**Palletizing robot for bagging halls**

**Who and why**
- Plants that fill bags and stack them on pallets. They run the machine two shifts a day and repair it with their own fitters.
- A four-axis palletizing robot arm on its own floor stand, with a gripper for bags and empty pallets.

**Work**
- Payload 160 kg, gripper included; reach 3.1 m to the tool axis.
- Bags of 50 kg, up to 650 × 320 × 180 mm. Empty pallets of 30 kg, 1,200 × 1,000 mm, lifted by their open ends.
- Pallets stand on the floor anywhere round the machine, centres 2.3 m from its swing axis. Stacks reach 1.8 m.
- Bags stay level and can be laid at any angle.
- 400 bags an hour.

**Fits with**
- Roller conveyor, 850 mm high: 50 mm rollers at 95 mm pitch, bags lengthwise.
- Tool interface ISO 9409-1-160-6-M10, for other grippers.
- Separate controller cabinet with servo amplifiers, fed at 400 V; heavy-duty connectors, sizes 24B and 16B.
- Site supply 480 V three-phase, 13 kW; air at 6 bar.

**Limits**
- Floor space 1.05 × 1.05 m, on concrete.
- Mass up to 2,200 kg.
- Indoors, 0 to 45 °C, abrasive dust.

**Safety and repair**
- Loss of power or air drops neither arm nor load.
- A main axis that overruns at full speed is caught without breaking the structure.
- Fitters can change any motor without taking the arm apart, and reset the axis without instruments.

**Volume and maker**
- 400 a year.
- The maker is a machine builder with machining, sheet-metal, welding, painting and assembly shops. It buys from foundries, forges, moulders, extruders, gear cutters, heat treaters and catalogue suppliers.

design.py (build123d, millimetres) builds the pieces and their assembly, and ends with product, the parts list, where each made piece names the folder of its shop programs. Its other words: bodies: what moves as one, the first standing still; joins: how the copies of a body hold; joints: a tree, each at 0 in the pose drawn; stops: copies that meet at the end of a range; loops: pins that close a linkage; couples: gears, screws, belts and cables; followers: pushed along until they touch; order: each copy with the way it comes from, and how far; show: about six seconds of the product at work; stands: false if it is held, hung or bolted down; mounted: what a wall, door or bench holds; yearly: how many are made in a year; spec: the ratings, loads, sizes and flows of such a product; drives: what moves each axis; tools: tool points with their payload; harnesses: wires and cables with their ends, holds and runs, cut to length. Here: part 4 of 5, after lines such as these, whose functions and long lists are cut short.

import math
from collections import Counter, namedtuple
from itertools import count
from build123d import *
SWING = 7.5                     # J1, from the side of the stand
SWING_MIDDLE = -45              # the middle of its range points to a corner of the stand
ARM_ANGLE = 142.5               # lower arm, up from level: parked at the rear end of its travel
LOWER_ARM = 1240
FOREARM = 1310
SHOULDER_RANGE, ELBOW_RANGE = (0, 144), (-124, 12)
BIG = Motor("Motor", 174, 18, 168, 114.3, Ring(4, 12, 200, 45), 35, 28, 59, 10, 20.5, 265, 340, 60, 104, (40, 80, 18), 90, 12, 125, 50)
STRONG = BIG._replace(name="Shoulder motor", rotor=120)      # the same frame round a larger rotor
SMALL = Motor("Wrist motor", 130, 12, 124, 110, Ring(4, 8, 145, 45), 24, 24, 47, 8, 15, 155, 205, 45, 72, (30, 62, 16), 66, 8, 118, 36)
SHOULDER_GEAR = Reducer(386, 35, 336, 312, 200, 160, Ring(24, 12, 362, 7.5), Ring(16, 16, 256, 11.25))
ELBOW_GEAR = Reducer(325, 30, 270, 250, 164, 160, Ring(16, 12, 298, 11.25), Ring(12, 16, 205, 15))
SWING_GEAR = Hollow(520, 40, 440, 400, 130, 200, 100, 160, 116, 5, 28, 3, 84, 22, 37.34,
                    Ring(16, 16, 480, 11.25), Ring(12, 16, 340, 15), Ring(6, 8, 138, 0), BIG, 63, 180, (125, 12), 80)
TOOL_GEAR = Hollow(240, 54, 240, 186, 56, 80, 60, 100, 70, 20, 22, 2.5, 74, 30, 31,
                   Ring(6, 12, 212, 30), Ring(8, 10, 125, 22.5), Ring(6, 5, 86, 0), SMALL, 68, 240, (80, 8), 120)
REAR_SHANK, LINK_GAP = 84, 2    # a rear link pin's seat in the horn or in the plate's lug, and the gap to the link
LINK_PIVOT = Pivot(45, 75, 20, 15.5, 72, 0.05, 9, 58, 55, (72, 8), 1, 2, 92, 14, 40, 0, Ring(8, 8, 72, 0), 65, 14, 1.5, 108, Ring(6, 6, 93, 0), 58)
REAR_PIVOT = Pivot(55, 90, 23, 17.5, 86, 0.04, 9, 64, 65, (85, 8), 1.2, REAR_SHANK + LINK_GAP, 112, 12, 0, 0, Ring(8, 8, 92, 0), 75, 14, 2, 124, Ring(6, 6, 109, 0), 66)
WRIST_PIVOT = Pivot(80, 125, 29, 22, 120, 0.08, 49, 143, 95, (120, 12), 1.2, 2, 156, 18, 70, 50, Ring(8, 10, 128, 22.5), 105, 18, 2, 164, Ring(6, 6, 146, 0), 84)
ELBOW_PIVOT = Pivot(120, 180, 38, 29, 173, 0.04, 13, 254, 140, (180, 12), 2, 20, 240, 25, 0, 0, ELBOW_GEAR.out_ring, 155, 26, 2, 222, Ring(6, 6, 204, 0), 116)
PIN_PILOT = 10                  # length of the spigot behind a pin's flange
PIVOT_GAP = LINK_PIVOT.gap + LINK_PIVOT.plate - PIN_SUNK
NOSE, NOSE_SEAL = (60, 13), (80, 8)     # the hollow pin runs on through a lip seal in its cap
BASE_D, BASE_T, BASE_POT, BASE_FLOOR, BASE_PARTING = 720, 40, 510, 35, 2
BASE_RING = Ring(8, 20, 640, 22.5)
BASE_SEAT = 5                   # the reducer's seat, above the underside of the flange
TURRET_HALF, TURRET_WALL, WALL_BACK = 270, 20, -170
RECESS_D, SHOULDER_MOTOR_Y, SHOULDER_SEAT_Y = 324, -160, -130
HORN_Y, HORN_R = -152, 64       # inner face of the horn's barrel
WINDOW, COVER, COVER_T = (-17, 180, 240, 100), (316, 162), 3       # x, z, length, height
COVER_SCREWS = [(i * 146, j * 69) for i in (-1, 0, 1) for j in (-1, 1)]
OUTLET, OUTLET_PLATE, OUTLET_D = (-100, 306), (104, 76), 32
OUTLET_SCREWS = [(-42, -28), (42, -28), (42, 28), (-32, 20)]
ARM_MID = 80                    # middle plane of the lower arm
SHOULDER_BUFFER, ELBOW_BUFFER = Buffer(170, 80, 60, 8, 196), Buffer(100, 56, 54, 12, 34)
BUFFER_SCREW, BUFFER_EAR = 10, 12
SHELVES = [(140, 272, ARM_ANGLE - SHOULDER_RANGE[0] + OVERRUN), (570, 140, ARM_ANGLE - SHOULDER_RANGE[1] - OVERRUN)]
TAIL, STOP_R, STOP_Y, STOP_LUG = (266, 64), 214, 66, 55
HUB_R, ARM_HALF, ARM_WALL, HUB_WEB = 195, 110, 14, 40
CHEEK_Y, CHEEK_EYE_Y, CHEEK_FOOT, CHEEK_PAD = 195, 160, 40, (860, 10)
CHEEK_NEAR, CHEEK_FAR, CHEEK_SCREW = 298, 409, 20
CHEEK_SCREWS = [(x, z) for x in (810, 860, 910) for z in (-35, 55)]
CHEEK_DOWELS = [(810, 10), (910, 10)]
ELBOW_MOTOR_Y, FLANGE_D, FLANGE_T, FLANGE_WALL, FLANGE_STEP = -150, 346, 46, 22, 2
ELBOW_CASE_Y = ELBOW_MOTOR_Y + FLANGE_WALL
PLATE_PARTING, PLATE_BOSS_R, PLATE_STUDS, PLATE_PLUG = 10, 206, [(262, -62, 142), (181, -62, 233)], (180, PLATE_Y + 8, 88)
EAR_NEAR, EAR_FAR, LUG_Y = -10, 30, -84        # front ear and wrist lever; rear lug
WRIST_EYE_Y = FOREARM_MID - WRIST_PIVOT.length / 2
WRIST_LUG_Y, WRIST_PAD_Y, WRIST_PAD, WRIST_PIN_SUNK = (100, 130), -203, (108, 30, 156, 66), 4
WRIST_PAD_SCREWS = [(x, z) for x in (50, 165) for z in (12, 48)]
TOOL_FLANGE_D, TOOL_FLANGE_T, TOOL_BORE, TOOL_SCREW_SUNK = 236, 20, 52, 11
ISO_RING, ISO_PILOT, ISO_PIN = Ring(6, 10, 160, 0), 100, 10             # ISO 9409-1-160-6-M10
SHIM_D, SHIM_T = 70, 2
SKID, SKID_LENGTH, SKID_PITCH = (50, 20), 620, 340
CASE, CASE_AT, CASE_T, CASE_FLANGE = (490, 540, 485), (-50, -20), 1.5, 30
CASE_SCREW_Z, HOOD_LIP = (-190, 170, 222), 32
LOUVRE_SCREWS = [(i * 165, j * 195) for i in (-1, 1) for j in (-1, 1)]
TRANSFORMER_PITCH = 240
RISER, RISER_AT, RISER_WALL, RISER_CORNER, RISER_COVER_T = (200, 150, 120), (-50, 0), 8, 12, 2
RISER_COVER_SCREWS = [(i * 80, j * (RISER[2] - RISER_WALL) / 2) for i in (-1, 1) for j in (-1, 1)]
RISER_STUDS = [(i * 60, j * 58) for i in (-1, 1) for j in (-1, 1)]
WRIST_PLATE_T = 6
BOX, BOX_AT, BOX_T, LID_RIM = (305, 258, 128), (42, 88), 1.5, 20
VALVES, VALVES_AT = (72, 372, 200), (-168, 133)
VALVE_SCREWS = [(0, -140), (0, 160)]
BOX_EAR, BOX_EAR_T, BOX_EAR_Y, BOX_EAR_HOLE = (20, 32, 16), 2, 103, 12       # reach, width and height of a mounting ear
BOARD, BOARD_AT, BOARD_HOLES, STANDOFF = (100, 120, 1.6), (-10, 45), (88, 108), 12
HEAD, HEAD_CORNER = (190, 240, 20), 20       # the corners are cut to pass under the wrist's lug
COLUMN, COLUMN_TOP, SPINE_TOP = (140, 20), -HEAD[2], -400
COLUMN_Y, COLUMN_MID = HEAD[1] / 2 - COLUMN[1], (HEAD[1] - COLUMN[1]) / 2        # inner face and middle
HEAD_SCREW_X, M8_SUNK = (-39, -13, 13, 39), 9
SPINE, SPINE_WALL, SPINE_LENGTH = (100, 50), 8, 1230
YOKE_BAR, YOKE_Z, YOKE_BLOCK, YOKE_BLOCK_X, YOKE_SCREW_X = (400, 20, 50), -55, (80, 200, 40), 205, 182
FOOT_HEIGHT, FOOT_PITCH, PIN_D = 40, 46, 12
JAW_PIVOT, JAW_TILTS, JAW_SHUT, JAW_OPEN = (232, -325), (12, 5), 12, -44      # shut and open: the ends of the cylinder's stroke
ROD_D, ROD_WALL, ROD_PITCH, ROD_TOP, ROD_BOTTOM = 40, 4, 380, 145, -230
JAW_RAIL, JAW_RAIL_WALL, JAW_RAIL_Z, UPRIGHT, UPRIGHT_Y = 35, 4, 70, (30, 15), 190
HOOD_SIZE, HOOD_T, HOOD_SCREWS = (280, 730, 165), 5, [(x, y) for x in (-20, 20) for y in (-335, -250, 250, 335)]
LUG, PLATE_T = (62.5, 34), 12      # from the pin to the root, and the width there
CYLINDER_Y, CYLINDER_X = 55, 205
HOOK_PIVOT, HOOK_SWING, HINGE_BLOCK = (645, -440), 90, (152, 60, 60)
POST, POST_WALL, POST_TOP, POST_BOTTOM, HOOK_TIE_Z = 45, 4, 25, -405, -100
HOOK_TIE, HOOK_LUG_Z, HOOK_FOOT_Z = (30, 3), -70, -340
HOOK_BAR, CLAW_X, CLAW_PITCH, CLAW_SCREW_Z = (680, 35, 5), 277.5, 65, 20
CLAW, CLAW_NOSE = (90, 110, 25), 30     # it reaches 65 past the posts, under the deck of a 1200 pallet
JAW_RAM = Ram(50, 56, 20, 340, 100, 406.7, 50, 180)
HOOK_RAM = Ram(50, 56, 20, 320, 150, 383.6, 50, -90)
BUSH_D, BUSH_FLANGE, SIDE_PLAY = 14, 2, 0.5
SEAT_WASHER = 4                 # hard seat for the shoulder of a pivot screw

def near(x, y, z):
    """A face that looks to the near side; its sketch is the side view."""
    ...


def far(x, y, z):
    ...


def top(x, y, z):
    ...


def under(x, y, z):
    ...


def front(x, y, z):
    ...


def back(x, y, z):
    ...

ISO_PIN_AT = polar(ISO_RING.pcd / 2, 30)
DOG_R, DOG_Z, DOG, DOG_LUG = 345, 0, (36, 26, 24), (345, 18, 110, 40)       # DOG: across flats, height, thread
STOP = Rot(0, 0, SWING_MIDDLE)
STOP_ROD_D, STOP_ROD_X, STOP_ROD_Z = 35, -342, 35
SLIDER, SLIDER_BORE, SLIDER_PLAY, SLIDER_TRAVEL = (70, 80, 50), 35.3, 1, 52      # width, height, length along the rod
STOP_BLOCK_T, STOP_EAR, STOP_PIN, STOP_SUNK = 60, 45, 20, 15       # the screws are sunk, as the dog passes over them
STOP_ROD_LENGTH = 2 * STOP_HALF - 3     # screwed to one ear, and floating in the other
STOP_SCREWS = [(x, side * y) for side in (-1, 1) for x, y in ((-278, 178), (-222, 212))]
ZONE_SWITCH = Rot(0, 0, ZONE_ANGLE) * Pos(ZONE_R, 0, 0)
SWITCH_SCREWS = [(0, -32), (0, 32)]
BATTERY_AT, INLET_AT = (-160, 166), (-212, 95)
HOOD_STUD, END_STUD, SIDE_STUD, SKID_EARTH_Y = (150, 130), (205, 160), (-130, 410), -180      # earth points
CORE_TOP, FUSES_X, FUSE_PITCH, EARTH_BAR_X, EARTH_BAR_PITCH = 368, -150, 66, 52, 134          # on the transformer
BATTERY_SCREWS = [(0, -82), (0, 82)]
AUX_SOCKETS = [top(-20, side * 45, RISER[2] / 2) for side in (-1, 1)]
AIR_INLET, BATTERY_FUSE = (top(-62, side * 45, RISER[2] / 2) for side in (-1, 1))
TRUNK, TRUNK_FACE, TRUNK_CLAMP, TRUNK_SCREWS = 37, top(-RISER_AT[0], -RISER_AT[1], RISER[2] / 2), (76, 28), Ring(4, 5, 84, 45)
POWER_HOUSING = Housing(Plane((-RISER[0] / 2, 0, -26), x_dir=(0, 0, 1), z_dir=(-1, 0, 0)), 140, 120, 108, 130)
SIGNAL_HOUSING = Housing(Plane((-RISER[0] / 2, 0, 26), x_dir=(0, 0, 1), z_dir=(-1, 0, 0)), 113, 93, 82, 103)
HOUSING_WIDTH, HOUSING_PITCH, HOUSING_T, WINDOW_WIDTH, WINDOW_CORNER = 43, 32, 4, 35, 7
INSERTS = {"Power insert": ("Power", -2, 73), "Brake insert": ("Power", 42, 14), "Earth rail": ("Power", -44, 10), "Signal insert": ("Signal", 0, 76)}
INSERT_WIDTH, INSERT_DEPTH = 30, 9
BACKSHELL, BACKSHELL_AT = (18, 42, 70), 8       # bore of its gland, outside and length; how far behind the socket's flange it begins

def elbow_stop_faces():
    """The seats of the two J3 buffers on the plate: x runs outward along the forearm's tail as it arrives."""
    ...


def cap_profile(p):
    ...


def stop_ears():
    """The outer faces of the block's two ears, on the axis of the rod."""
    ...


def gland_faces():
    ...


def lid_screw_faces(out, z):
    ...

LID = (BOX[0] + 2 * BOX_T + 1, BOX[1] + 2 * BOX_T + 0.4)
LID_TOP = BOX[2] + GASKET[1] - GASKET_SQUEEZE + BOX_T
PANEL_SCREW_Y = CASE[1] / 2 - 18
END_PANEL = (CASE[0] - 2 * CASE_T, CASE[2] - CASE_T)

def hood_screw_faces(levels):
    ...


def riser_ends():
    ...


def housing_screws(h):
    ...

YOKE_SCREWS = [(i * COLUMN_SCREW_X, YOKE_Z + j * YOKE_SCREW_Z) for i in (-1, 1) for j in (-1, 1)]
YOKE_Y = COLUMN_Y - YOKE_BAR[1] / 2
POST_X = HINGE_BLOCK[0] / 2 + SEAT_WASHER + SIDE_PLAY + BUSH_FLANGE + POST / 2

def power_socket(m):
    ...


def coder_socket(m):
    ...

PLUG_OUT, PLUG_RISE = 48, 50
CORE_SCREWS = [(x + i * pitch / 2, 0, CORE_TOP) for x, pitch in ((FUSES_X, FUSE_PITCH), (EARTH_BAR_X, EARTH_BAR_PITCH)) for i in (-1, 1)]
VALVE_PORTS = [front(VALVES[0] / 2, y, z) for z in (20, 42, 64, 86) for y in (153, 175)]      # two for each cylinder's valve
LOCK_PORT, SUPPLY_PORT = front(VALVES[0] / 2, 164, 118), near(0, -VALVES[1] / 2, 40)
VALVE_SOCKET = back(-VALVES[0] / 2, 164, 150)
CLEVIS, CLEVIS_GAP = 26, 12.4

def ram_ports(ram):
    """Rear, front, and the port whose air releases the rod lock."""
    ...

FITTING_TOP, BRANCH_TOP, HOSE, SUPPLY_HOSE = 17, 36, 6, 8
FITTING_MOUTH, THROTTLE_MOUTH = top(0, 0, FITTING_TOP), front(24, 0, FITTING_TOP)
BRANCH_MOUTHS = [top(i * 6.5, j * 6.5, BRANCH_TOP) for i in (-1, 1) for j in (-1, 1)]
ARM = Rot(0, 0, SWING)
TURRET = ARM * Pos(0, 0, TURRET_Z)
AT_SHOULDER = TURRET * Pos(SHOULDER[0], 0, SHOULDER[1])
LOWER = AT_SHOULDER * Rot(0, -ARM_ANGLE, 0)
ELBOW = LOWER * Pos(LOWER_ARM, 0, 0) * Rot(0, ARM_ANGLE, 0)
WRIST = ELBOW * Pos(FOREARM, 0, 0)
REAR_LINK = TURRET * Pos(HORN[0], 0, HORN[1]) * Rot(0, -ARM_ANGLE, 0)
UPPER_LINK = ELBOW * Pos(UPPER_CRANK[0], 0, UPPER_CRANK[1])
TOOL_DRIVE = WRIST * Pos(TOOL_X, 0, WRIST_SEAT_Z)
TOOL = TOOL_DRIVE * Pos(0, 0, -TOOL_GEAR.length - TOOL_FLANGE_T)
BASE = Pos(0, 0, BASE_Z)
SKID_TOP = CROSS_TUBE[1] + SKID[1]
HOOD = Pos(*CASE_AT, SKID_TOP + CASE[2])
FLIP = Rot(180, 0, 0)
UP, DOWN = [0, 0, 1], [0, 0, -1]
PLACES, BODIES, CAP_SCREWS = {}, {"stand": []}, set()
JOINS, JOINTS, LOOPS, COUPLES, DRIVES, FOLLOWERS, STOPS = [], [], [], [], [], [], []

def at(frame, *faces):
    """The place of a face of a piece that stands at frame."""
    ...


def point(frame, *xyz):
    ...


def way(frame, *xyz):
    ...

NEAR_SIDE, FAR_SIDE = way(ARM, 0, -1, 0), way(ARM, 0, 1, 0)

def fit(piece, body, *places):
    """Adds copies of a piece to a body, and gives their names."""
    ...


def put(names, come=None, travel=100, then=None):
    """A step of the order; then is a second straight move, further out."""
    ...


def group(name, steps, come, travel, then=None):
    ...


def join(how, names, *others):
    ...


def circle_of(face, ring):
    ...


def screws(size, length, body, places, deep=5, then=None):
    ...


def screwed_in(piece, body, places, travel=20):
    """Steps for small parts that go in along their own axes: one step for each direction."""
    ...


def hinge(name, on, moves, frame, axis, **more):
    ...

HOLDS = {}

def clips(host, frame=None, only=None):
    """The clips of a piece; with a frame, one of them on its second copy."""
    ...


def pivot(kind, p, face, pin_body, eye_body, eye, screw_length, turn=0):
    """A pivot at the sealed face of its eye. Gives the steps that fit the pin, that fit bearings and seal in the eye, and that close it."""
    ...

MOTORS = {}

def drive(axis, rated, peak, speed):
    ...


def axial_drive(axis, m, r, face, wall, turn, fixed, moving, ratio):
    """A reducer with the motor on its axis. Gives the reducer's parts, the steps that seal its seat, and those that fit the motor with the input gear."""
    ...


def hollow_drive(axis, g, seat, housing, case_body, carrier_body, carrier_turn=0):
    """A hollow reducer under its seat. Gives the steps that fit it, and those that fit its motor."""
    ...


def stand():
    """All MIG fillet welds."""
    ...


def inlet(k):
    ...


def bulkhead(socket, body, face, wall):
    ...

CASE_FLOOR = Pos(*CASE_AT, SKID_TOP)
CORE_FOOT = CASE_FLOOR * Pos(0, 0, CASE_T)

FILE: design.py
CONNECTOR_BOX = Pos(*RISER_AT, SKID_TOP + CASE[2] + RISER[2] / 2)
HOUSINGS = {"Power": POWER_HOUSING, "Signal": SIGNAL_HOUSING}
MAINS_PAIRS = [("Inlet socket", "Supply plug"), ("Outlet socket", "Controller plug")]
EARTHS = {}


def earthed(panel, outside):
    """A panel of the case, with a clinch stud that points in from a place on its outside."""
    studs = fit("Earth stud", "stand", outside * FLIP)
    join("press", studs, *panel)
    EARTHS[panel[0]] = studs[0], outside * FLIP * Pos(0, 0, CASE_T)
    return [put(panel), put(studs, way(outside), 20), *screwed_in("Earth nut", "stand", [outside * FLIP * Pos(0, 0, CASE_T + 1)])]


def transformer():
    foot = CORE_FOOT
    steps = [put(fit("Case floor", "stand", CASE_FLOOR), [0, -1, 0], 700)]
    steps += group("transformer", [put(fit("Transformer", "stand", foot)), put(fit("Mains fuses", "stand", foot * Pos(FUSES_X, 0, CORE_TOP)), UP, 20),
                                   put(fit("Earth bar", "stand", foot * Pos(EARTH_BAR_X, 0, CORE_TOP)), UP, 20),
                                   screws(5, 12, "stand", [foot * Pos(*s) * Pos(0, 0, 4) for s in CORE_SCREWS])], [0, -1, 0], 700)
    frame = foot * Pos(SKID_PITCH / 2, SKID_EARTH_Y)       # one screw earths floor and stand
    steps += [screws(10, 25, "stand", [foot * Pos(i * SKID_PITCH / 2, j * TRANSFORMER_PITCH / 2, 8) for i in (-1, 1) for j in (-1, 1)], 12, [900, 0, 0]),
              screws(6, 12, "stand", [frame * Pos(0, 0, 1)])]
    EARTHS["Skid-2"] = steps[-1]["put"][0], frame
    for k, (socket, plug) in enumerate(MAINS_PAIRS):
        end = CASE_FLOOR * Rot(0, 0, 180 * k)
        face = at(end, near(0, -CASE[1] / 2, END_PANEL[1] / 2))
        steps += group(f"case end {k + 1}", [
            *earthed(fit("End panel", "stand", face * Rot(0, 180, 0)), face * Pos(*END_STUD)), put(fit("Louvre panel", "stand", face), way(face), 20),
            *screwed_in("Sheet screw", "stand", [face * Pos(x, y, CASE_T) for x, y in LOUVRE_SCREWS]), *bulkhead(socket, "stand", inlet(k), CASE_T)], UP, 12, [900, 0, 0])
        steps.append(screws(6, 16, "stand", [end * Pos(i * SKID_PITCH / 2, -PANEL_SCREW_Y, CASE_T) for i in (-1, 1)], then=way(end, 0, 60, 520)))
        steps += screwed_in(plug, "stand", [inlet(k)])
    spots = [CONNECTOR_BOX * Pos(*spot, -RISER[2] / 2) for spot in RISER_STUDS]
    hood, studs = fit("Case hood", "stand", HOOD), fit("Box stud", "stand", *(spot * Pos(0, 0, -CASE_T) for spot in spots))
    join("press", studs, *hood)
    steps += group("case hood", [*earthed(hood, HOOD * Pos(*HOOD_STUD)), put(studs, DOWN, 25)], UP, 15, [0, -800, 0])
    steps += [put(fit("Battery case", "stand", HOOD * Pos(*BATTERY_AT)), UP, 30), *screwed_in("Sheet screw", "stand", [HOOD * Pos(*BATTERY_AT) * Pos(*s, 3) for s in BATTERY_SCREWS])]
    return steps + group("connector box", connector_box(), UP, 25, [0, -800, 0]) + screwed_in("Box nut", "stand", [spot * Pos(0, 0, RISER_WALL) for spot in spots], 12)


def connector_box():
    steps = [put(fit("Connector box", "stand", CONNECTOR_BOX))]
    for piece, faces in (("Panel socket", AUX_SOCKETS), ("Battery fuse", [BATTERY_FUSE]), ("Air inlet", [AIR_INLET]), ("Trunk clamp", [TRUNK_FACE])):
        steps += screwed_in(piece, "stand", [at(CONNECTOR_BOX, face) for face in faces], 35)
    for kind, h in HOUSINGS.items():
        face = at(CONNECTOR_BOX, h.face)
        inserts = [fit(name, "stand", face * Pos(0, along))[0] for name, (socket, along, _) in INSERTS.items() if socket == kind]
        steps += [put(fit(f"{kind} socket", "stand", face) + inserts, way(face), 30), screws(4, 12, "stand", [face * Pos(*s, HOUSING_T) for s in housing_screws(h)])]
    return steps + [screws(TRUNK_SCREWS.size, 12, "stand", circle_of(at(CONNECTOR_BOX, TRUNK_FACE.offset(5)), TRUNK_SCREWS))]


def case_sides():
    steps = []
    for k in (0, 1):
        face = at(CASE_FLOOR, Rot(0, 0, 180 * k), front(CASE[0] / 2 - CASE_T, 0, 0))
        steps += group(f"case side {k + 1}", earthed(fit("Case side", "stand", face), face * Pos(*SIDE_STUD, CASE_T)), way(face), 300)
    return steps + screwed_in("Sheet screw", "stand", [at(HOOD, face) for face in hood_screw_faces(CASE_SCREW_Z)])


OUTLET_FACE = at(TURRET, near(OUTLET[0], -TURRET_HALF - COVER_T, OUTLET[1]))
BACKSHELL_FACE = OUTLET_FACE * Pos(0, 0, -BACKSHELL_AT) * FLIP


def swing_stop():
    frame = BASE * Pos(0, 0, BASE_T + 1) * STOP
    ears, middle = [at(frame, ear) for ear in stop_ears()], at(frame, near(STOP_ROD_X, 0, STOP_ROD_Z))
    seats = [ear * Pos(0, 0, -STOP_EAR) * FLIP for ear in ears]
    block, rod, slider = fit("Stop block", "stand", frame), fit("Stop rod", "stand", seats[0]), fit("Stop slider", "swing stop", middle)
    cartridges = fit("Swing buffer", "stand", *seats)
    join("press", cartridges, *rod)
    JOINTS.append({"name": "swing stop", "type": "slide", "on": "stand", "moves": "swing stop", "at": point(middle), "axis": way(middle), "range": [-SLIDER_TRAVEL, SLIDER_TRAVEL]})
    FOLLOWERS.append({"joint": "swing stop", "between": [*slider, "Switch dog-1"], "pushed": True})
    STOPS.extend({"joint": "swing stop", "at": i * SLIDER_TRAVEL, "between": [*slider, cartridge]} for i, cartridge in zip((-1, 1), cartridges))
    threaded = [put(rod), put(slider, way(middle), 250), *(put([cartridge], way(ear), 150) for cartridge, ear in zip(cartridges, ears))]
    return [*group("swing stop", [put(block), *group("stop rod", threaded, UP, 80), screws(16, 70, "stand", ears[:1]),
                                  *screwed_in("Shoulder screw 20x50, thread lock", "stand", [seats[0] * Pos(0, 0, STOP_ROD_LENGTH)], 80)], UP, 30),
            screws(16, 65, "stand", [frame * Pos(*spot, STOP_BLOCK_T - STOP_SUNK) for spot in STOP_SCREWS])]


def arm():
    # swing: the reducer is fitted under the turret, then set in the base ring
    turret = fit("Turret", "turret", TURRET)
    hinge("swing", "stand", "turret", TURRET, UP, range=[SWING_MIDDLE - SWING + end for end in (-180, 180)])
    reducer, swing_motor = hollow_drive("swing", SWING_GEAR, TURRET, *turret, "turret", "stand", -SWING)
    switch = BASE * Pos(0, 0, BASE_T + 1) * ZONE_SWITCH
    steps = [put(fit("Levelling shim", "stand", *circle_of(BASE * Pos(0, 0, -SHIM_T), BASE_RING)), UP, 10), put(fit("Base ring", "stand", BASE), UP),
             put(fit("Zone switch", "stand", switch), UP, 20), screws(5, 16, "stand", [switch * Pos(*s, 6) for s in SWITCH_SCREWS])]
    steps += screwed_in("Anchor washer", "stand", circle_of(BASE * Pos(0, 0, BASE_T), BASE_RING))
    steps += screwed_in("Anchor bolt", "stand", circle_of(BASE * Pos(0, 0, BASE_T + 3), BASE_RING), 66)
    steps += swing_stop() + group("swing unit", [put(turret), *reducer, *screwed_in("Switch dog", "turret", [at(TURRET, under(DOG_R, 0, DOG_Z))])], UP, 120)
    steps.append(screws(16, 60, "stand", circle_of(at(BASE, under(0, 0, BASE_SEAT - BASE_FLOOR)), SWING_GEAR.out_ring), 150))
    shelves = [TURRET * Pos(x, ARM_MID, z) * Rot(0, 0, 90) for x, z, _ in SHELVES]
    steps += swing_motor + clips("Turret") + screwed_in("Shoulder buffer", "turret", shelves)
    steps.append(screws(BUFFER_SCREW, 25, "turret", [shelf * Pos(i * SHOULDER_BUFFER.pitch / 2, 0, SHOULDER_BUFFER.plate) for shelf in shelves for i in (-1, 1)]))

    # rear link, onto its pin in the horn
    link = fit("Rear link", "rear link", REAR_LINK)
    horn, lug = at(REAR_LINK, far(0, HORN_Y + LINK_GAP, 0)), at(REAR_LINK, near(LOWER_ARM, LUG_Y - LINK_GAP, 0))
    horn_pin, horn_eye, horn_close = pivot("Rear link", REAR_PIVOT, horn, "turret", "rear link", *link, 30, ARM_ANGLE)
    lug_pin, lug_eye, lug_close = pivot("Rear link", REAR_PIVOT, lug, "elbow plate", "rear link", *link, 30, -ARM_ANGLE)
    hinge("rear link", "turret", "rear link", horn, FAR_SIDE)
    LOOPS.append({"between": ["rear link", "elbow plate"], "at": point(lug), "axis": FAR_SIDE})
    steps += horn_pin + group("rear link", [put(link), *horn_eye, *lug_eye], FAR_SIDE, 650) + horn_close

    # shoulder
    seat, r = at(AT_SHOULDER, far(0, SHOULDER_SEAT_Y, 0)), SHOULDER_GEAR
    hinge("shoulder", "turret", "lower arm", seat, FAR_SIDE, range=list(SHOULDER_RANGE))
    unit, seals, shoulder_motor = axial_drive("shoulder", STRONG, r, seat, SHOULDER_SEAT_Y - SHOULDER_MOTOR_Y, 90, "turret", "lower arm", -203.52)
    steps += [*seals, put(unit, FAR_SIDE, 500), screws(12, 55, "turret", circle_of(seat * Pos(0, 0, r.plate), r.case_ring)),
              put(fit("Lower arm", "lower arm", LOWER), FAR_SIDE, 400),
              screws(16, 70, "lower arm", circle_of(at(LOWER, far(0, SHOULDER_SEAT_Y + r.length + HUB_WEB, 0)), r.out_ring)), *shoulder_motor]
    dowels = [fit(pin, "lower arm", at(LOWER, far(x, CHEEK_Y - 19, z)))[0] for pin, (x, z) in zip(("Dowel 12x36", "Diamond pin"), CHEEK_DOWELS)]
    join("press", dowels, "Lower arm-1")
    steps.append(put(dowels, FAR_SIDE, 30))

    # elbow: plate, upper link, reducer, forearm and cheek go on as one
    seat, r = at(ELBOW, far(0, ELBOW_CASE_Y, 0)), ELBOW_GEAR
    plate, forearm, cheek = fit("Elbow plate", "elbow plate", ELBOW), fit("Forearm", "forearm", ELBOW), fit("Elbow cheek", "lower arm", LOWER)
    upper = fit("Upper link", "upper link", UPPER_LINK)
    eye, tip = at(LOWER, far(LOWER_ARM, CHEEK_EYE_Y, 0)), at(WRIST, far(0, WRIST_EYE_Y, 0))
    ear, lever = (at(UPPER_LINK, far(x, EAR_FAR + PIVOT_GAP, 0)) for x in (0, FOREARM))
    hinge("elbow bearing", "lower arm", "forearm", eye, FAR_SIDE)
    # Elbow and shoulder limit each other: the elbow has its whole range only with the lower arm forward.
    hinge("elbow", "forearm", "elbow plate", seat, FAR_SIDE, range=list(ELBOW_RANGE), after={"shoulder": 122})
    hinge("wrist pivot", "forearm", "wrist", tip, FAR_SIDE)
    hinge("upper link", "elbow plate", "upper link", ear, FAR_SIDE)
    LOOPS.append({"between": ["upper link", "wrist"], "at": point(lever), "axis": FAR_SIDE})
    unit, seals, elbow_motor = axial_drive("elbow", BIG, r, seat, FLANGE_WALL, 0, "elbow plate", "forearm", 159)
    shaft, cheek_eye, cheek_close = pivot("Elbow", ELBOW_PIVOT, eye, "forearm", "lower arm", *cheek, 130, ARM_ANGLE)
    wrist_pin, tip_eye, tip_close = pivot("Wrist", WRIST_PIVOT, tip, "wrist", "forearm", *forearm, 35)
    ear_pin, ear_eye, ear_close = pivot("Link", LINK_PIVOT, ear, "elbow plate", "upper link", *upper, 25)
    lever_pin, lever_eye, lever_close = pivot("Link", LINK_PIVOT, lever, "wrist", "upper link", *upper, 25)
    buffers = []
    for face in (at(ELBOW, face) for face in elbow_stop_faces()):
        buffers += [*screwed_in("Elbow buffer", "elbow plate", [face]),
                    screws(BUFFER_SCREW, 65, "elbow plate", [face * Pos(i * ELBOW_BUFFER.pitch / 2, 0, -STOP_LUG) * FLIP for i in (-1, 1)])]
    steps += group("elbow unit", [
        put(plate), *buffers, *ear_pin, *group("upper link", [put(upper), *ear_eye, *lever_eye], FAR_SIDE, 100), *ear_close,
        put(unit, NEAR_SIDE, 200), *group("motor flange", [put(fit("Motor flange", "elbow plate", ELBOW * Pos(0, ELBOW_MOTOR_Y, 0))), *seals], NEAR_SIDE, 60),
        screws(12, 70, "elbow plate", circle_of(at(ELBOW, near(0, ELBOW_MOTOR_Y + 13, 0)), r.case_ring)), put(forearm, FAR_SIDE, 120), *shaft, *tip_eye,
        *group("elbow cheek", [put(cheek), *cheek_eye], FAR_SIDE, 320), *cheek_close], FAR_SIDE, 500)
    steps += [screws(CHEEK_SCREW, 70, "lower arm", [at(LOWER, far(x, CHEEK_Y + CHEEK_FOOT, z)) for x, z in CHEEK_SCREWS]), *lug_pin, *lug_close, *elbow_motor]

    # wrist: its two pins go into forearm and upper link together
    wrist = fit("Wrist housing", "wrist", WRIST)
    # Parked, the gripper hangs close to the arm: it turns, and opens its jaws, once the lower arm is upright
    hinge("tool", "wrist", "gripper", TOOL_DRIVE, UP, range=[-270, 270], after={"shoulder": 52})
    reducer, tool_motor = hollow_drive("tool", TOOL_GEAR, TOOL_DRIVE, *wrist, "wrist", "gripper")
    bush = fit("Cable bush", "wrist", tip * Pos(0, 0, -WRIST_PIVOT.gap - WRIST_PIVOT.plate - PIN_PILOT))
    join("press", bush, "Wrist pin-1")
    steps += group("wrist unit", [put(wrist), *reducer, put(fit("Tool flange", "gripper", TOOL), DOWN, 60),
                                  screws(10, 25, "gripper", circle_of(TOOL * Pos(0, 0, TOOL_SCREW_SUNK) * FLIP, TOOL_GEAR.out_ring)),
                                  *wrist_pin, put(bush, FAR_SIDE, 220), *lever_pin, *tool_motor], NEAR_SIDE, 250)
    seal = fit("Wrist cap seal", "forearm", tip * Pos(0, 0, WRIST_PIVOT.length + cap_profile(WRIST_PIVOT)[-1][1] + NOSE_SEAL[1]) * FLIP)
    join("press", seal, "Wrist cap-1")
    steps += tip_close + [put(seal, FAR_SIDE, 20)] + lever_close + screwed_in("Blanking plug", "elbow plate", [at(ELBOW, near(*PLATE_PLUG))])
    for host in ("Lower arm", "Elbow cheek", "Forearm", "Rear link", "Elbow plate", "Wrist housing"):
        steps += clips(host)
    steps += group("outlet", [put(fit("Outlet plate", "turret", OUTLET_FACE * Pos(0, 0, -COVER_T))), *bulkhead("Bulkhead socket", "turret", OUTLET_FACE, COVER_T),
                              *screwed_in("Backshell", "turret", [BACKSHELL_FACE])], NEAR_SIDE, 100)
    steps += [screws(6, 12, "turret", [OUTLET_FACE * Pos(*s) for s in OUTLET_SCREWS]), *screwed_in("Harness plug", "turret", [OUTLET_FACE])]
    # Motor torque x ratio x 0.85, and no more than the reducer bears.
    # With the full payload at full reach the shoulder carries 8700 N m; its brake holds 14200.
    drive("swing", 4600, 12000, 130)
    drive("shoulder", 9000, 17000, 130)
    drive("elbow", 4900, 12000, 135)
    drive("tool", 760, 1900, 300)
    return steps


PLATE_FACE = at(WRIST, near(0, WRIST_PAD_Y - WRIST_PLATE_T, 0))
JUNCTION, VALVE_FACE = PLATE_FACE * Pos(*BOX_AT), PLATE_FACE * Pos(*VALVES_AT)
BOARD_FACE = JUNCTION * Pos(*BOARD_AT, STANDOFF)


def wrist_boxes():
    corners = [Pos(*BOARD_AT) * Pos(i * BOARD_HOLES[0] / 2, j * BOARD_HOLES[1] / 2) for i in (-1, 1) for j in (-1, 1)]
    box, posts = fit("Junction box", "wrist", JUNCTION), fit("Standoff", "wrist", *(JUNCTION * c for c in corners))
    feet = [JUNCTION * Rot(0, 0, turn) * Pos(BOX[0] / 2, j * BOX_EAR_Y) for turn in (0, 180) for j in (-1, 1)]
    ears = fit("Box ear", "wrist", *feet)
    join("weld", ears, *box)        # spot welds
    join("press", posts, *box)
    glands, rear = [at(JUNCTION, face) * Rot(0, 0, 30) for face in gland_faces()], PLATE_FACE * Pos(0, 0, -WRIST_PLATE_T)
    steps = group("wrist plate", [put(fit("Wrist plate", "wrist", rear)), put(fit("Valve terminal", "wrist", VALVE_FACE), NEAR_SIDE, 30),
                                  screws(6, 16, "wrist", [rear * Pos(*VALVES_AT) * Pos(*s) * FLIP for s in VALVE_SCREWS]),
                                  *screwed_in("Air fitting", "wrist", [at(VALVE_FACE, port) for port in VALVE_PORTS]), *screwed_in("Branch fitting", "wrist", [at(VALVE_FACE, LOCK_PORT)]),
                                  *screwed_in("Supply fitting", "wrist", [at(VALVE_FACE, SUPPLY_PORT)])], NEAR_SIDE, 60)
    steps += group("junction box", [put(box), put(ears, NEAR_SIDE, 20), put(posts, FAR_SIDE, 20), *screwed_in("Lead gland", "wrist", glands[:6]), *screwed_in("Valve cable gland", "wrist", glands[6:7]),
                                    *screwed_in("Cable gland", "wrist", glands[7:8]), *screwed_in("Blanked gland", "wrist", glands[8:]),
                                    *screwed_in("Gland nut M16", "wrist", [g * Pos(0, 0, -BOX_T) * FLIP for g in glands])], NEAR_SIDE, 250)
    return steps + [screws(8, 25, "wrist", [PLATE_FACE * Pos(x, z, BOX_T) for x, z in WRIST_PAD_SCREWS]),
                    screws(5, 10, "wrist", [foot * Pos(BOX_EAR_HOLE, 0, BOX_EAR_T) for foot in feet]), *clips("Wrist plate"), put(fit("IO board", "wrist", BOARD_FACE), NEAR_SIDE, 140),
                    screws(3, 8, "wrist", [JUNCTION * c * Pos(0, 0, STANDOFF + BOARD[2]) for c in corners])]


RAMS = {}


def air_cylinder(name, ram, foot, lug, worked, switches, rated):
    """A cylinder between a clevis foot on the gripper's frame and the lug of a jaw or hook."""
    rear, tip, across = Vector(point(foot, 0, 0, FOOT_HEIGHT)), Vector(point(lug, 0, 0, PLATE_T / 2)), Vector(way(foot, 0, 1, 0))
    along = (tip - rear).normalized()
    side = across.cross(along)
    side *= math.copysign(1, side.Z)
    barrel_at, rod_at = (Plane(p, x_dir=side, z_dir=along).location for p in (rear, tip))
    kind = "Jaw" if ram is JAW_RAM else "Hook"
    barrel, rod = fit(f"{kind} cylinder barrel", f"{name} barrel", barrel_at), fit(f"{kind} cylinder rod", f"{name} rod", rod_at)
    bands = [barrel_at * Pos(0, 0, z) for z in switches]
    sensors = fit(f"{kind} cylinder switch", f"{name} barrel", *bands)
    join("clamp", sensors, *barrel)
    hinge(f"{name} barrel", "gripper", f"{name} barrel", barrel_at, list(across))
    JOINTS.append({"name": f"{name} rod", "type": "slide", "on": f"{name} barrel", "moves": f"{name} rod", "at": point(barrel_at, 0, 0, ram.length), "axis": list(along)})
    LOOPS.append({"between": [f"{name} rod", worked], "at": list(tip), "axis": list(across)})
    DRIVES.append({"joint": name, "by": barrel + rod, "rated": rated, "peak": rated, "speed": 120})
    *ports, lock = (at(barrel_at, port, Rot(0, 0, ram.swivel)) for port in ram_ports(ram))
    fittings = screwed_in("Flow control", f"{name} barrel", ports) + screwed_in("Air fitting", f"{name} barrel", [lock])
    mouths = [*(at(port, THROTTLE_MOUTH) for port in ports), at(lock, FITTING_MOUTH)]
    RAMS[name] = {"ram": ram, "barrel": barrel[0], "ports": list(zip(fittings[0]["put"] + fittings[1]["put"], mouths)), "switches": list(zip(sensors, bands))}
    steps = [put(fit("Clevis foot", "gripper", foot), way(foot), 20), screws(6, 20, "gripper", [foot * Pos(i * FOOT_PITCH / 2, 0, 8) for i in (-1, 1)])]
    pins = []
    between_rails = way(lug, 160, 120, 0) if ram is JAW_RAM else None
    for body, place, then in (("gripper", barrel_at, None), (f"{name} rod", rod_at, between_rails)):
        pin = at(place, near(0, 0, 0))
        pins.append([put(fit("Clevis pin", body, pin), way(pin * FLIP), 35, then), put(fit("E-clip", body, pin * Pos(0, 0, CLEVIS / 2 + 0.32)), way(pin, -1, 0, 0), 16)])
    return steps + group(f"{name} cylinder", [put(barrel + rod), put(sensors, list(along), 400), *fittings], list(along), 500) + pins[0], pins[1]


def plain_pivots(body, hosts, faces, width):
    """Two flanged bushes in each eye, on a shoulder screw. Gives the steps for the bushes, and those for the screws."""
    washers = [put(fit("Seat washer", "gripper", face), way(face, 1, 0, 0), 40) for face in faces]
    bushes, gap, faces = [], SIDE_PLAY + BUSH_FLANGE, [face * Pos(0, 0, SEAT_WASHER) for face in faces]
    for host, face in zip(hosts, faces):
        bushes += screwed_in("Pivot bush", body, [face * Pos(0, 0, gap) * FLIP, face * Pos(0, 0, gap + width)], 10)
        join("press", bushes[-1]["put"] + bushes[-2]["put"], host)
    return bushes, washers + screwed_in(f"Shoulder screw 12x{width + 2 * gap:.0f}, thread lock", "gripper", faces, width + 25)

def gripper():
    """For a bag of 50 kg in the jaws, or an empty pallet of 30 kg in the hooks. Frame, jaws and hooks are TIG-welded aluminium."""
    halves = [TOOL * Rot(0, 0, a) for a in (0, 180)]
    arm_y = UPRIGHT_Y - UPRIGHT[1] / 2 - BUSH_FLANGE - SIDE_PLAY - SEAT_WASHER
    spine, columns = fit("Spine", "gripper", TOOL * Pos(0, 0, SPINE_TOP - SPINE[1] / 2)), fit("Column plate", "gripper", *halves)
    arms = fit("Cross arm", "gripper", *(at(h, near(0, arm_y, SPINE_TOP)) for h in halves))
    blocks = fit("Hinge block", "gripper", *(h * Pos(0, *HOOK_PIVOT) for h in halves))
    head, hood = fit("Head plate", "gripper", TOOL), at(TOOL, under(0, 0, SPINE_TOP - SPINE[1]))
    join("weld", columns + arms + blocks, *spine)
    block_z = YOKE_Z - YOKE_BAR[2] / 2 - YOKE_BLOCK[2]
    steps = [put(spine), put(columns, UP), put(arms, UP), put(blocks, UP), put(head, UP), screws(8, 30, "gripper", [h * Pos(x, COLUMN_MID, -M8_SUNK) for h in halves for x in HEAD_SCREW_X]),
             *clips("Column plate"), *clips("Column plate", halves[1], "hook"),
             put(fit("Bag hood", "gripper", hood), DOWN), *screwed_in("Hood screw, thread lock", "gripper", [hood * Pos(*s, HOOD_T) for s in HOOD_SCREWS]),
             put(fit("Yoke bar", "gripper", *(h * Pos(0, YOKE_Y, YOKE_Z) for h in halves)), way(TOOL, 1, 0, 0), 300),
             *(screws(8, 30, "gripper", [at(h, far(x, HEAD[1] / 2 - M8_SUNK, z)) for x, z in YOKE_SCREWS]) for h in halves),
             put(fit("Yoke block", "gripper", *(h * Pos(YOKE_BLOCK_X, 0, block_z) for h in halves)), DOWN, 30),
             screws(8, 55, "gripper", [h * Pos(YOKE_SCREW_X, j * YOKE_Y, YOKE_Z + YOKE_BAR[2] / 2 - M8_SUNK) for h in halves for j in (-1, 1)])]
    for name, half, tilt in zip(("front jaw", "rear jaw"), halves, JAW_TILTS):
        jaw = half * Pos(JAW_PIVOT[0], 0, JAW_PIVOT[1]) * Rot(0, tilt, 0)
        rods = fit("Jaw rod", name, *(jaw * Pos(0, j * ROD_PITCH, 0) for j in (-1, 0, 1)))
        rails = fit("Jaw rail", name, *(jaw * Pos(0, j * ROD_PITCH / 2, k * JAW_RAIL_Z) for j in (-1, 1) for k in (-1, 1)))
        uprights, fork = fit("Jaw upright", name, *(jaw * Pos(0, j * UPRIGHT_Y, 0) for j in (-1, 1))), fit("Jaw fork", name, jaw)
        lug_at = at(jaw, near(-LUG[0] - JAW_RAIL / 2, PLATE_T / 2 - CYLINDER_Y, -JAW_RAIL_Z))
        lug = fit("Cylinder lug", name, lug_at)
        join("weld", rails[:2], *rods[:2], uprights[0])
        join("weld", rails[2:], *rods[1:], uprights[1])
        join("weld", fork, *rods)
        join("weld", lug, rails[0])
        plugs = [fit("Tube plug", name, *(at(jaw, end(0, j * ROD_PITCH, z)) for j in (-1, 0, 1))) for end, z in ((top, ROD_TOP), (under, ROD_BOTTOM))]
        for rod, *pair in zip(rods, *plugs):
            join("press", pair, rod)
        hinge(name, "gripper", name, jaw, way(jaw, 0, -1, 0), range=[tilt - JAW_SHUT, tilt - JAW_OPEN], after={"shoulder": 52})
        bushes, pivots = plain_pivots(name, uprights, [at(jaw, near(0, -arm_y, 0)), at(jaw, far(0, arm_y, 0))], UPRIGHT[1])
        cylinder, pin = air_cylinder(name, JAW_RAM, at(half, under(-CYLINDER_X, -CYLINDER_Y, block_z)), lug_at, name, (150, 250), 90)
        inward, left, right = way(jaw, -1, 0, 0), way(jaw, 0, -1, 0), way(jaw, 0, 1, 0)
        steps += cylinder + group(name, [put(rods[1:2]), put(rails[:2], left), put(rails[2:], right), put(uprights, inward), put(rods[:1], left), put(rods[2:], right),
                                         put(lug, inward), put(fork, way(jaw, 1, 0, 0)), put(plugs[0], way(jaw), 20), put(plugs[1], way(jaw * FLIP), 20), *bushes], way(half, 1, 0, 0), 200) + pivots + pin
    for name, half in zip(("far hook", "near hook"), halves):
        hook = half * Pos(0, *HOOK_PIVOT)
        posts, tie = fit("Hook post", name, *(hook * Pos(i * POST_X, 0, 0) for i in (-1, 1))), fit("Hook tie", name, at(hook, front(0, 0, HOOK_TIE_Z)))
        corner = hook * Pos(0, POST / 2 + HOOK_BAR[2], POST_BOTTOM - HOOK_BAR[2]) * Rot(0, 0, 180)
        bar, claws = fit("Hook bar", name, corner), fit("Hook claw", name, *(corner * Pos(i * CLAW_X, HOOK_BAR[2], HOOK_BAR[2] + CLAW[2] / 2) for i in (-1, 1)))
        lug_at = at(hook, front(POST_X - PLATE_T / 2, -LUG[0] - POST / 2, HOOK_LUG_Z))
        lug = fit("Cylinder lug", name, lug_at)
        join("weld", tie + bar, *posts)
        join("weld", lug, posts[1])
        hinge(name, "gripper", name, hook, way(hook, 1, 0, 0), range=[0, HOOK_SWING])
        bushes, pivots = plain_pivots(name, posts, [at(hook, back(-HINGE_BLOCK[0] / 2, 0, 0)), at(hook, front(HINGE_BLOCK[0] / 2, 0, 0))], POST)
        cylinder, pin = air_cylinder(name, HOOK_RAM, at(half, far(POST_X, arm_y, HOOK_FOOT_Z)) * Rot(0, 0, 90), lug_at, name, (80,), 60)
        steps += cylinder + group(name, [put(bar), put(posts, UP), put(tie, way(hook, 0, 1, 0)), put(lug, way(hook, 0, -1, 0)), *bushes, put(claws, UP),
                                         *screwed_in("Vent screw, thread lock", name, [at(hook, face(i * (POST_X + POST / 2), 0, HOOK_TIE_Z)) for face, i in ((back, -1), (front, 1))]),
                                         screws(10, 25, name, [at(corner, near(i * CLAW_X + j * CLAW_PITCH / 2, 0, CLAW_SCREW_Z)) for i in (-1, 1) for j in (-1, 1)])],
                                  way(hook, 0, 1, 0), 120) + pivots + pin
    dowel = fit("Dowel 10x24", "gripper", TOOL * Pos(*ISO_PIN_AT, -10))
    join("press", dowel, "Tool flange-1")
    return [put(dowel, DOWN, 30), *group("gripper", steps, DOWN, 35, way(TOOL, 700, 0, 0)),
            screws(10, 35, "gripper", circle_of(TOOL * Pos(0, 0, -HEAD[2]) * FLIP, ISO_RING), then=way(TOOL, 500, 0, 0))]


def covers():
    face = at(TURRET, near(WINDOW[0], -TURRET_HALF, WINDOW[1]))
    outside = JUNCTION * Pos(0, 0, LID_TOP) * Rot(0, 180, 0)
    lid, gasket = fit("Junction box lid", "wrist", outside), fit("Lid gasket", "wrist", outside * Pos(0, 0, BOX_T))
    join("glue", gasket, *lid)      # by its adhesive back; drawn at its free thickness, which the box's rim sinks into
    panels = []
    for end in (at(CONNECTOR_BOX, end) for end in riser_ends()):
        panels += [put(fit("Connector panel", "stand", end), way(end), 10), screws(4, 12, "stand", [end * Pos(*s, RISER_COVER_T) for s in RISER_COVER_SCREWS])]
    return [*panels, put(fit("Turret cover", "turret", face), NEAR_SIDE, 30), screws(6, 12, "turret", [face * Pos(*s, COVER_T) for s in COVER_SCREWS]),
            *group("junction box lid", [put(lid), put(gasket, FAR_SIDE, 30)], NEAR_SIDE, 100),
            *screwed_in("Sheet screw", "wrist", [at(JUNCTION, face) for face in lid_screw_faces(LID[1] / 2, BOX[2] - 8)], 14)]


ORDER = stand() + arm() + transformer() + wrist_boxes() + gripper()
WIRED_AFTER = ORDER[-1]["put"][0]
ORDER += case_sides() + covers()


# ================================================================== wiring
# The controller stands in a cabinet of its own, with the amplifiers and the stop circuit that cuts them; its two cables plug into the back of the connector box.
# 480 V AC, 16 A: from the inlet through three 20 A fuses to the transformer. 400 V AC, 19 A: from the transformer, whose star point is earthed, to the controller and its breaker.
# Motor rails, 400 V from the amplifiers, at rated torque: swing and elbow 23 A, tool 7 A, on one screened single core a phase; shoulder 36 A, on two.
#   The 15 cores take the power socket's 40 A contacts, and the five earths its earth rail.
# Brakes, 90 V DC, 0.5 A each, from the controller's brake outputs: a pair each, on eight of that socket's 10 A contacts.
# Encoders, 5 V, 0.3 A each, and 6 V back-up from the battery case through a 500 mA fuse: one screened cable of twisted pairs each, to the amplifier's feedback input.
# Power and signals have a socket each. Every screen is clamped all round in the shells at both ends, and an encoder's drain wire has its own pin.
# 24 V DC, 0.6 A, from the controller's I/O: the 13-core cable to the IO board, which feeds six cylinder switches (RI1-6) and the valves' coils:
#   RO1 and RO2 shut and open both jaws, RO3 and RO4 both hooks, and RO5 frees the four rod locks. The zone switch has its own lead to a panel socket.
# Air, 6 bar: one 8 mm hose to the valve terminal, two 6 mm hoses from an impulse valve to each cylinder, and one from the 3/2 valve's branch to each rod lock.
#   Without current nothing moves: the impulse valves stay as they are, and the locks are vented, so that their springs clamp the rods.
INPUTS, OUTPUTS = [f"RI{k + 1}" for k in range(6)], [f"RO{k + 1}" for k in range(5)]
IO_NETS, VALVE_NETS = ["+24V", "0V", *INPUTS, *OUTPUTS], ["0V", *OUTPUTS]
ZONE_CORES = [("+24V", "brown", 0.02), ("ZONE", "black", 0.01), ("0V", "blue", 0.02)]
COLOURS = ["brown", "blue", "white", "green", "yellow", "grey", "pink", "red", "black", "violet", "orange", "grey-pink", "red-blue"]
MOTOR_RAILS = {"swing": (1, 6, 23), "shoulder": (2, 4, 36), "elbow": (1, 6, 23), "tool": (1, 1.5, 7)}      # cores a phase, mm2 of a core, amps
IO_AMPS = {"+24V": 0.6, "0V": 0.6, **dict.fromkeys(INPUTS, 0.1), **dict.fromkeys(OUTPUTS, 0.18)}


def end_at(on, by, face, **more):
    return {"on": on, "by": by, "at": point(face), "out": way(face), **more}


def breakout(frame, place, along):
    return {"at": point(frame, *place), "along": way(frame, *Vector(along).normalized())}


def led(frame, *places):
    return [point(frame, *place) for place in places]


def gland(copy, k):
    face = at(JUNCTION, gland_faces()[k])
    return {"by": copy, "at": point(face, 0, 0, 9), "along": way(face)}


def motor_ends(axis, power_exit, coder_exit):
    """Angled plugs; the exits are in the arm's frame."""
    unit = MOTORS[axis]
    return {f"{axis} power": end_at(unit["stator"], {SMALL: "M23 6", BIG: "M40 6", STRONG: "M40 10"}[unit["m"]], at(unit["face"], power_socket(unit["m"])), exit=way(ARM, *power_exit)),
            f"{axis} encoder": end_at(unit["encoder"], "M17 9", at(unit["face"], coder_socket(unit["m"])), exit=way(ARM, *coder_exit))}


def motor_lines(axis, sources, pins, to=None):
    """The cables and the earth wires of a motor, from the sources of its phases, earth, brake and encoder; pins gives each source's next free pin."""
    name, (parallel, size, amps), (live, earth, brakes, signal) = axis.upper(), MOTOR_RAILS[axis], sources
    power, encoder = (to or f"{axis} {plug}" for plug in ("power", "encoder"))
    pins = {**pins, power: count(1), encoder: count(1)}

    def cable(kind, source, plug, cores):
        return {"kind": f"{len(cores)}x{kind} robot cable", "from": source, "to": plug,
                "cores": [[net, str(next(pins[source])), str(next(pins[plug])), colour, load] for net, colour, load in cores]}

    cables = [cable(f"{size} PTFE screened", live, power, [(f"{name}_{phase}", colour, amps / parallel)])
              for _ in range(parallel) for phase, colour in zip("UVW", ("black", "brown", "grey"))]
    wires = [["PE", f"{earth}.{next(pins[earth])}", f"{power}.{next(pins[power])}", f"{size} mm2 green-yellow PTFE flex", 0] for _ in range(parallel)]
    coder = [(net if "BAT" in net else f"{name}_{net}", colour, 0.3 if net in ("5V", "GND") else 0.02)
             for net, colour in zip(("5V", "GND", "DATA+", "DATA-", "REQ+", "REQ-", "BAT+", "BAT-", "SCREEN"), COLOURS)]
    return cables + [cable("0.5", brakes, power, [(f"{name}_BRAKE+", "red", 0.5), (f"{name}_BRAKE-", "blue", 0.5)]), cable("0.34 screened", signal, encoder, coder)], wires


def insert_back(name):
    return PLACES[name][0] * FLIP * Pos(0, 0, INSERT_DEPTH)


def sleeved(*via):
    return {"via": list(via), "cover": "sleeve"}


def tied(*via):
    return {"via": list(via), "cover": "ties"}


def arm_harness():
    contacts = {"power": ("Power insert", 15, 40, 10), "brakes": ("Brake insert", 12, 10, 2.5), "signal": ("Signal insert", 72, 10, 2.5)}       # poles, amps, most mm2
    ends = {**{name: end_at(f"{INSERTS[insert][0]} socket-1", f"heavy-duty {poles}", insert_back(insert), drawn=f"{insert}-1", amps=amps, mm2=mm2, fitted_in_place=True)
               for name, (insert, poles, amps, mm2) in contacts.items()},
            "earth": end_at("Earth rail-1", "ferrule", insert_back("Earth rail"), pitch=6, row=UP),
            **{name: end_at(f"Panel socket-{k + 1}", "solder", at(CONNECTOR_BOX, AUX_SOCKETS[k].offset(-10), FLIP)) for k, name in enumerate(("zone", "battery"))},
            "fuse": end_at("Battery fuse-1", "solder", at(CONNECTOR_BOX, BATTERY_FUSE.offset(-28), FLIP)),
            "air inlet": end_at("Air inlet-1", "fitting", at(CONNECTOR_BOX, AIR_INLET.offset(-12), FLIP)),
            "outlet": end_at("Bulkhead socket-1", "M40 15", BACKSHELL_FACE * Pos(0, 0, BACKSHELL[2]), drawn="Backshell-1", mm2=6, fitted_in_place=True),
            "board": {"board": "IO board-1", "ref": "J1", "fitted_in_place": True},
            "air": end_at("Supply fitting-1", "fitting", at(VALVE_FACE, SUPPLY_PORT, FITTING_MOUTH)),
            **motor_ends("swing", (0, 0, 1), (0, -1, 0)), **motor_ends("shoulder", (0, 0, -1), (0, 1, 0)),
            **{name: {**end, "fitted_in_place": True} for name, end in motor_ends("tool", (0, 1, 0), (-1, 0, 0)).items()}}
    holds = {**{name: HOLDS[name] for name in ("trunk", "tub", "arm", "cheek", "fore1", "fore2", "fore3", "lug")},
             "clamp": {"by": "Trunk clamp-1", **breakout(at(CONNECTOR_BOX, TRUNK_FACE), (0, 0, TRUNK_CLAMP[1] / 2), (0, 0, 1))},
             "box": breakout(at(CONNECTOR_BOX, TRUNK_FACE), (0, 0, -16), (0, 0, 1)), "cells": breakout(CONNECTOR_BOX, (-45, 15, 15), (1, 0.6, -0.5)),
             "fork": breakout(TURRET, (0, 0, 295), (0, 0, 1)), "recess": breakout(TURRET, (322, -290, 232), (0, -1, 0)),
             "bush": {"by": "Cable bush-1", "at": point(WRIST, 0, WRIST_LUG_Y[1] - WRIST_PIN_SUNK, 0), "along": FAR_SIDE},
             "wrist": breakout(WRIST, (0, 85, 0), (0, -1, 0)), "split": breakout(WRIST, (-131, -150, -28), (0, -1, -0.4)), "gland": gland("Cable gland-1", 7)}
    # The inserts have slack to be drawn out of their housings. From the clamp the trunk rises 760 on the axis of J1, untied, and is clamped
    # untwisted at the middle of the range: it then takes 237 degrees a metre, and its stiffest cable bears 248.
    runs = [tied("power", 235, *led(CONNECTOR_BOX, (-20, -30, -30), (45, -38, -22)), "box"), tied("brakes", 260, *led(CONNECTOR_BOX, (0, 55, -38), (65, 40, -25)), "box"),
            tied("earth", 260, *led(CONNECTOR_BOX, (0, -58, -38), (68, -45, -25)), "box"), ["signal", 51, "cells", 140, *led(CONNECTOR_BOX, (15, 24, -8)), "box"],
            ["air inlet", 185, *led(CONNECTOR_BOX, (-48, -40, 8), (-8, -26, -8)), "box"], ["zone", 85, "cells"], ["battery", 60, "cells"], ["fuse", 43, "cells"],
            ["box", 30, "clamp", 762, "trunk", 34, "fork"],
            sleeved("fork", 365, *led(TURRET, (-25, 50, 395), (-100, 125, 415)), "swing power"),
            ["fork", 510, *led(TURRET, (-20, -60, 395), (-140, -122, 415), (-260, -105, 415)), "swing encoder"],
            sleeved("fork", 300, *led(TURRET, (-30, -30, 365), (-90, -110, 335)), "outlet"),
            sleeved("fork", 735, *led(TURRET, (15, -60, 370), (60, -170, 305), (150, -218, 170), (260, -218, 135), (325, -222, 190)), "recess"),
            sleeved("recess", 205, *led(TURRET, (285, -365, 235)), "shoulder power"), ["recess", 235, *led(TURRET, (370, -400, 220)), "shoulder encoder"],
            {"via": ["fork", 475, *led(TURRET, (-20, 70, 395), (-90, 170, 385), (-70, 250, 345)), "tub",
                     840, *led(AT_SHOULDER, (-120, 260, -10), (-30, 260, 60), (-130, 260, 150)), "arm", 600, *led(LOWER, (680, 370, 10)), "cheek",
                     765, *led(ELBOW, (40, 455, -50), (20, 455, 60), (160, 455, 150)), "fore1", 368, "fore2", 266, "fore3",
                     655, *led(WRIST, (-170, 420, 25), (-50, 440, 5), (0, 340, 0), (0, 220, 0)), "bush", 41, "wrist"], "cover": "braid"},
            sleeved("wrist", 315, *led(WRIST, (-10, 20, 50), (-12, 10, 140)), "tool power"),
            ["wrist", 575, *led(WRIST, (-40, 10, 50), (-60, -80, 220), (-30, -190, 280)), "tool encoder"],
            tied("wrist", 255, *led(WRIST, (-65, -10, 0)), "lug", 38, "split"),
            ["split", 275, *led(WRIST, (-100, -215, -95), (-50, -265, -120)), "gland", 180, *led(JUNCTION, (-50, -60, 80)), "board"],
            ["split", 315, *led(WRIST, (-140, -180, -80), (-152, -210, -118)), "air"]]
    pins = {source: count(1) for source in ("power", "earth", "brakes", "signal")}
    cables, wires = [], [["CELLS+", "battery.1", "fuse.1", "0.5 mm2 red", 0.01]]
    for axis in MOTORS:
        lines, earths = motor_lines(axis, list(pins), pins, "outlet" if axis == "elbow" else None)
        cables, wires = cables + lines, wires + earths
    for net, source, colour in (("BAT+", "fuse.2", "red"), ("BAT-", "battery.2", "black")):       # to each encoder's pin, so the count is kept when the controller is unplugged
        wires += [[net, source, f"signal.{core[1]}", f"0.25 mm2 {colour}", 0.01] for cable in cables for core in cable["cores"] if core[0] == net]
    wires += [[net, f"zone.{k + 1}", f"signal.{next(pins['signal'])}", f"0.34 mm2 {colour}", amps] for k, (net, colour, amps) in enumerate(ZONE_CORES)]
    cables += [{"kind": f"{len(IO_NETS)}x0.25 screened robot cable", "from": "signal", "to": "board",
                "cores": [[net, str(next(pins["signal"])), str(k + 1), COLOURS[k], IO_AMPS[net]] for k, net in enumerate(IO_NETS)]},
               hose(SUPPLY_HOSE, "air inlet", "air")]
    return {"name": "Arm", "after": WIRED_AFTER, "ends": ends, "holds": holds, "runs": runs, "wires": wires, "cables": cables}


def hose(d, first, last):
    return {"kind": f"black PU hose {d} mm", "d": d, "from": first, "to": last}


def elbow_harness():
    plug, (cables, wires) = at(OUTLET_FACE, far(0, PLUG_RISE, PLUG_OUT)), motor_lines("elbow", ["plug"] * 4, {"plug": count(1)})
    return {"name": "Elbow", "after": WIRED_AFTER,
            "ends": {"plug": end_at("Bulkhead socket-1", "M40 15", plug, drawn="Harness plug-1", mm2=6), **motor_ends("elbow", (-1, 0, 0), (0, 0, 1))},
            "holds": {**{name: HOLDS[name] for name in ("link1", "link2", "plate")}, "fork": breakout(ELBOW, (-205, -240, 180), (1, 0, 0))},
            "runs": [{"via": ["plug", 740, *led(TURRET, (-85, -320, 500), (-175, -295, 615), (-380, -250, 625)), "link1", 456, "link2",
                              775, *led(ELBOW, (-460, -230, 70), (-530, -235, 185), (-420, -238, 230)), "plate", 56, "fork"], "cover": "conduit 26"},
                     sleeved("fork", 265, *led(ELBOW, (-140, -320, 155)), "elbow power"), ["fork", 405, *led(ELBOW, (-150, -320, 180), (-130, -470, 130)), "elbow encoder"]],
            "wires": wires, "cables": cables}


# Cut lengths at the valves, at the locks' branch and in the junction box; then length and way of each cylinder's hoses and its switch leads
VALVE_TAILS, LOCK_TAILS, BOX_TAILS = (150, 140, 152, 140, 156, 145, 166, 158), (160, 172, 158, 172), (315, 285, 255, 225, 200, 175)
JAW_LINES = [(260, [(-30, -5, -270), (-85, -2, -230), (-135, 2, -168)]), (110, [(15, 10, -268)]), (225, [(35, -2, -275), (85, -12, -250), (108, -45, -255)]), (100, []), (85, [])]
HOOK_LINES = [(115, []), (330, [(78, 270, -305), (98, 370, -368)]), (445, [(75, 280, -300), (85, 440, -365), (102, 512, -385)]), (220, [(98, 290, -280)])]


def gripper_harness():
    """Twelve hoses and six switch leads arch freely over the wrist, and go 480 down the hollow tool axis. That stretch alone would twist the leads
    by 563 degrees a metre, and they bear 573; the hoses need the arch as well, and take 298 degrees a metre over the whole 905."""
    ends, cables, inputs = {}, [], count()
    holds = {"column": HOLDS["column"], "leads clip": HOLDS["leads"], "leads": breakout(WRIST, (250, -226, 219), (-1, 0.1, 0.1)),
             "valves": breakout(WRIST, (10, -240, 338), (1, 0.4, 0.3)), "fan": breakout(TOOL, (0, 0, -228), (0, 0, -1))}
    runs = [tied("leads", 40, "leads clip", 425, *led(WRIST, (80, -228, 228), (-30, -240, 232), (-70, -255, 280)), "valves"),
            tied("valves", 905, *led(WRIST, (110, -165, 365), (165, -45, 330), (164, 0, 200)), point(TOOL), "column"), ["column", 28, "fan"]]
    for k, (name, ram) in enumerate(RAMS.items()):
        half, tips = TOOL * Rot(0, 0, 180 * k), []
        sources = [(f"valve {k + 1}{'AB'[n % 2]}", f"Air fitting-{n + 1}", at(VALVE_FACE, VALVE_PORTS[n], FITTING_MOUTH), VALVE_TAILS[n]) for n in (2 * k, 2 * k + 1)]
        sources.append((f"branch {k + 1}", "Branch fitting-1", at(VALVE_FACE, LOCK_PORT, BRANCH_MOUTHS[k]), LOCK_TAILS[k]))
        for (valve, outlet, mouth, tail), (fitting, face), port in zip(sources, ram["ports"], (f"{name} A", f"{name} B", f"{name} lock")):
            ends[valve], ends[port] = end_at(outlet, "fitting", mouth), end_at(fitting, "fitting", face)
            runs.append([valve, tail, "valves"])
            cables.append(hose(HOSE, valve, port))
            tips.append(port)
        for (copy, band), n in zip(ram["switches"], inputs):
            plug, switch, way_out = (f"{word} {n + 1}" for word in ("input", "switch", "gland"))
            ends[plug] = {"board": "IO board-1", "ref": f"J{n + 3}", "fitted_in_place": True, "keyed": "numbered sleeves"}
            ends[switch], holds[way_out] = end_at(copy, "lead", at(band, front(ram["ram"].outside / 2 + 8, 0, 0))), gland(f"Lead gland-{n + 1}", n)
            runs.append([plug, 190 - 5 * n, way_out, BOX_TAILS[n], "leads"])
            cores = (("+24V_F", "brown"), (INPUTS[n], "black"), ("0V", "blue"))
            cables.append({"kind": "3x0.14 orange robot cable", "from": plug, "to": switch, "cores": [[net, str(j + 1), str(j + 1), colour, 0.02] for j, (net, colour) in enumerate(cores)]})
            tips.append(switch)
        start, lines = "fan", JAW_LINES
        if ram["ram"] is HOOK_RAM:
            start, lines = name, HOOK_LINES
            holds[f"{name} clip"], holds[name] = HOLDS["second hook" if k % 2 else "hook"], breakout(half, (88, 160, -285), (0.1, 1, 0.2))
            runs.append(tied("fan", 225, *led(half, (10, 3, -280), (60, 18, -305), (85, 70, -294)), f"{name} clip", 51, name))
        runs += [[start, length, *led(half, *route), tip] for (length, route), tip in zip(lines, tips)]
    return {"name": "Gripper", "after": WIRED_AFTER, "ends": ends, "holds": holds, "runs": runs, "cables": cables}


def lead(name, first, last, route, kind, cores, holds=None):
    return {"name": name, "after": WIRED_AFTER, "ends": {"a": first, "b": last}, "holds": holds or {}, "runs": [["a", *route, "b"]],
            "cables": [{"kind": kind, "from": "a", "to": "b", "cores": [[net, str(k + 1), str(k + 1), colour, amps] for k, (net, colour, amps) in enumerate(cores)]}]}


def small_harnesses():
    zone, battery = (end_at(f"Panel socket-{k + 1}", "M12 4", at(CONNECTOR_BOX, face.offset(14)), keyed="A and B coding", fitted_in_place=True) for k, face in enumerate(AUX_SOCKETS))
    switch = BASE * ZONE_SWITCH
    return [
        lead("Valves", {"board": "IO board-1", "ref": "J2", "fitted_in_place": True}, end_at("Valve terminal-1", "M12 8", at(VALVE_FACE, VALVE_SOCKET), exit=DOWN),
             [220, *led(JUNCTION, (-40, -50, 95)), "gland", 640, *led(WRIST, (-90, -310, -110), (-230, -350, -75), (-260, -360, 80))], "6x0.25 cable",
             [(net, colour, IO_AMPS[net]) for net, colour in zip(VALVE_NETS, COLOURS[1:])], {"gland": gland("Valve cable gland-1", 6)}),
        lead("Zone switch", end_at("Zone switch-1", "lead", switch * Pos(0, 0, BASE_T + 1) * FLIP), zone, [490, *led(switch, (0, 0, -50), (-120, 0, -170))], "3x0.34 cable", ZONE_CORES),
        lead("Battery", end_at("Battery case-1", "lead", at(HOOD * Pos(*BATTERY_AT), front(40, 0, 22))), battery, [345, *led(HOOD, (-70, 164, 70), (-45, 128, 220))], "2x0.5 cable",
             [("CELLS+", "red", 0.01), ("BAT-", "black", 0.01)])]


def case_wires(name, first, last, route, cores, after):
    return {"name": name, "after": after, "ends": {"a": first, "b": last}, "runs": [["a", *route, "b"]],
            "wires": [[net, f"a.{k + 1}", f"b.{k + 1}", f"6 mm2 {colour} silicone 600 V", amps] for k, (net, colour, amps) in enumerate(cores)]}


def phases(name, amps):
    return [(f"{name}_L{j + 1}", colour, amps) for j, colour in enumerate(("brown", "black", "grey"))]


# Earth leads: the side of the bar and the place on it, the length, the way, and the way in which the ring points
EARTH_LEADS = {"Skid-2": (-1, -24, 550, [(40, -110, 360), (70, -170, 60)], (-1, 0, 0)),
               "End panel-1": (-1, 0, 345, [(80, -200, 400)], (-1, 0, 0)), "End panel-2": (1, -24, 395, [(-40, 200, 400)], (1, 0, 0)),
               "Case side-1": (-1, 24, 340, [(100, -110, 380), (190, -140, 320)], (0, 0, -1)), "Case side-2": (1, -48, 410, [(-30, 100, 385), (-120, 150, 350), (-200, 140, 320)], (0, 0, -1)),
               "Case hood-1": (1, 24, 200, [(80, 90, 420)], (-1, 0, 0))}
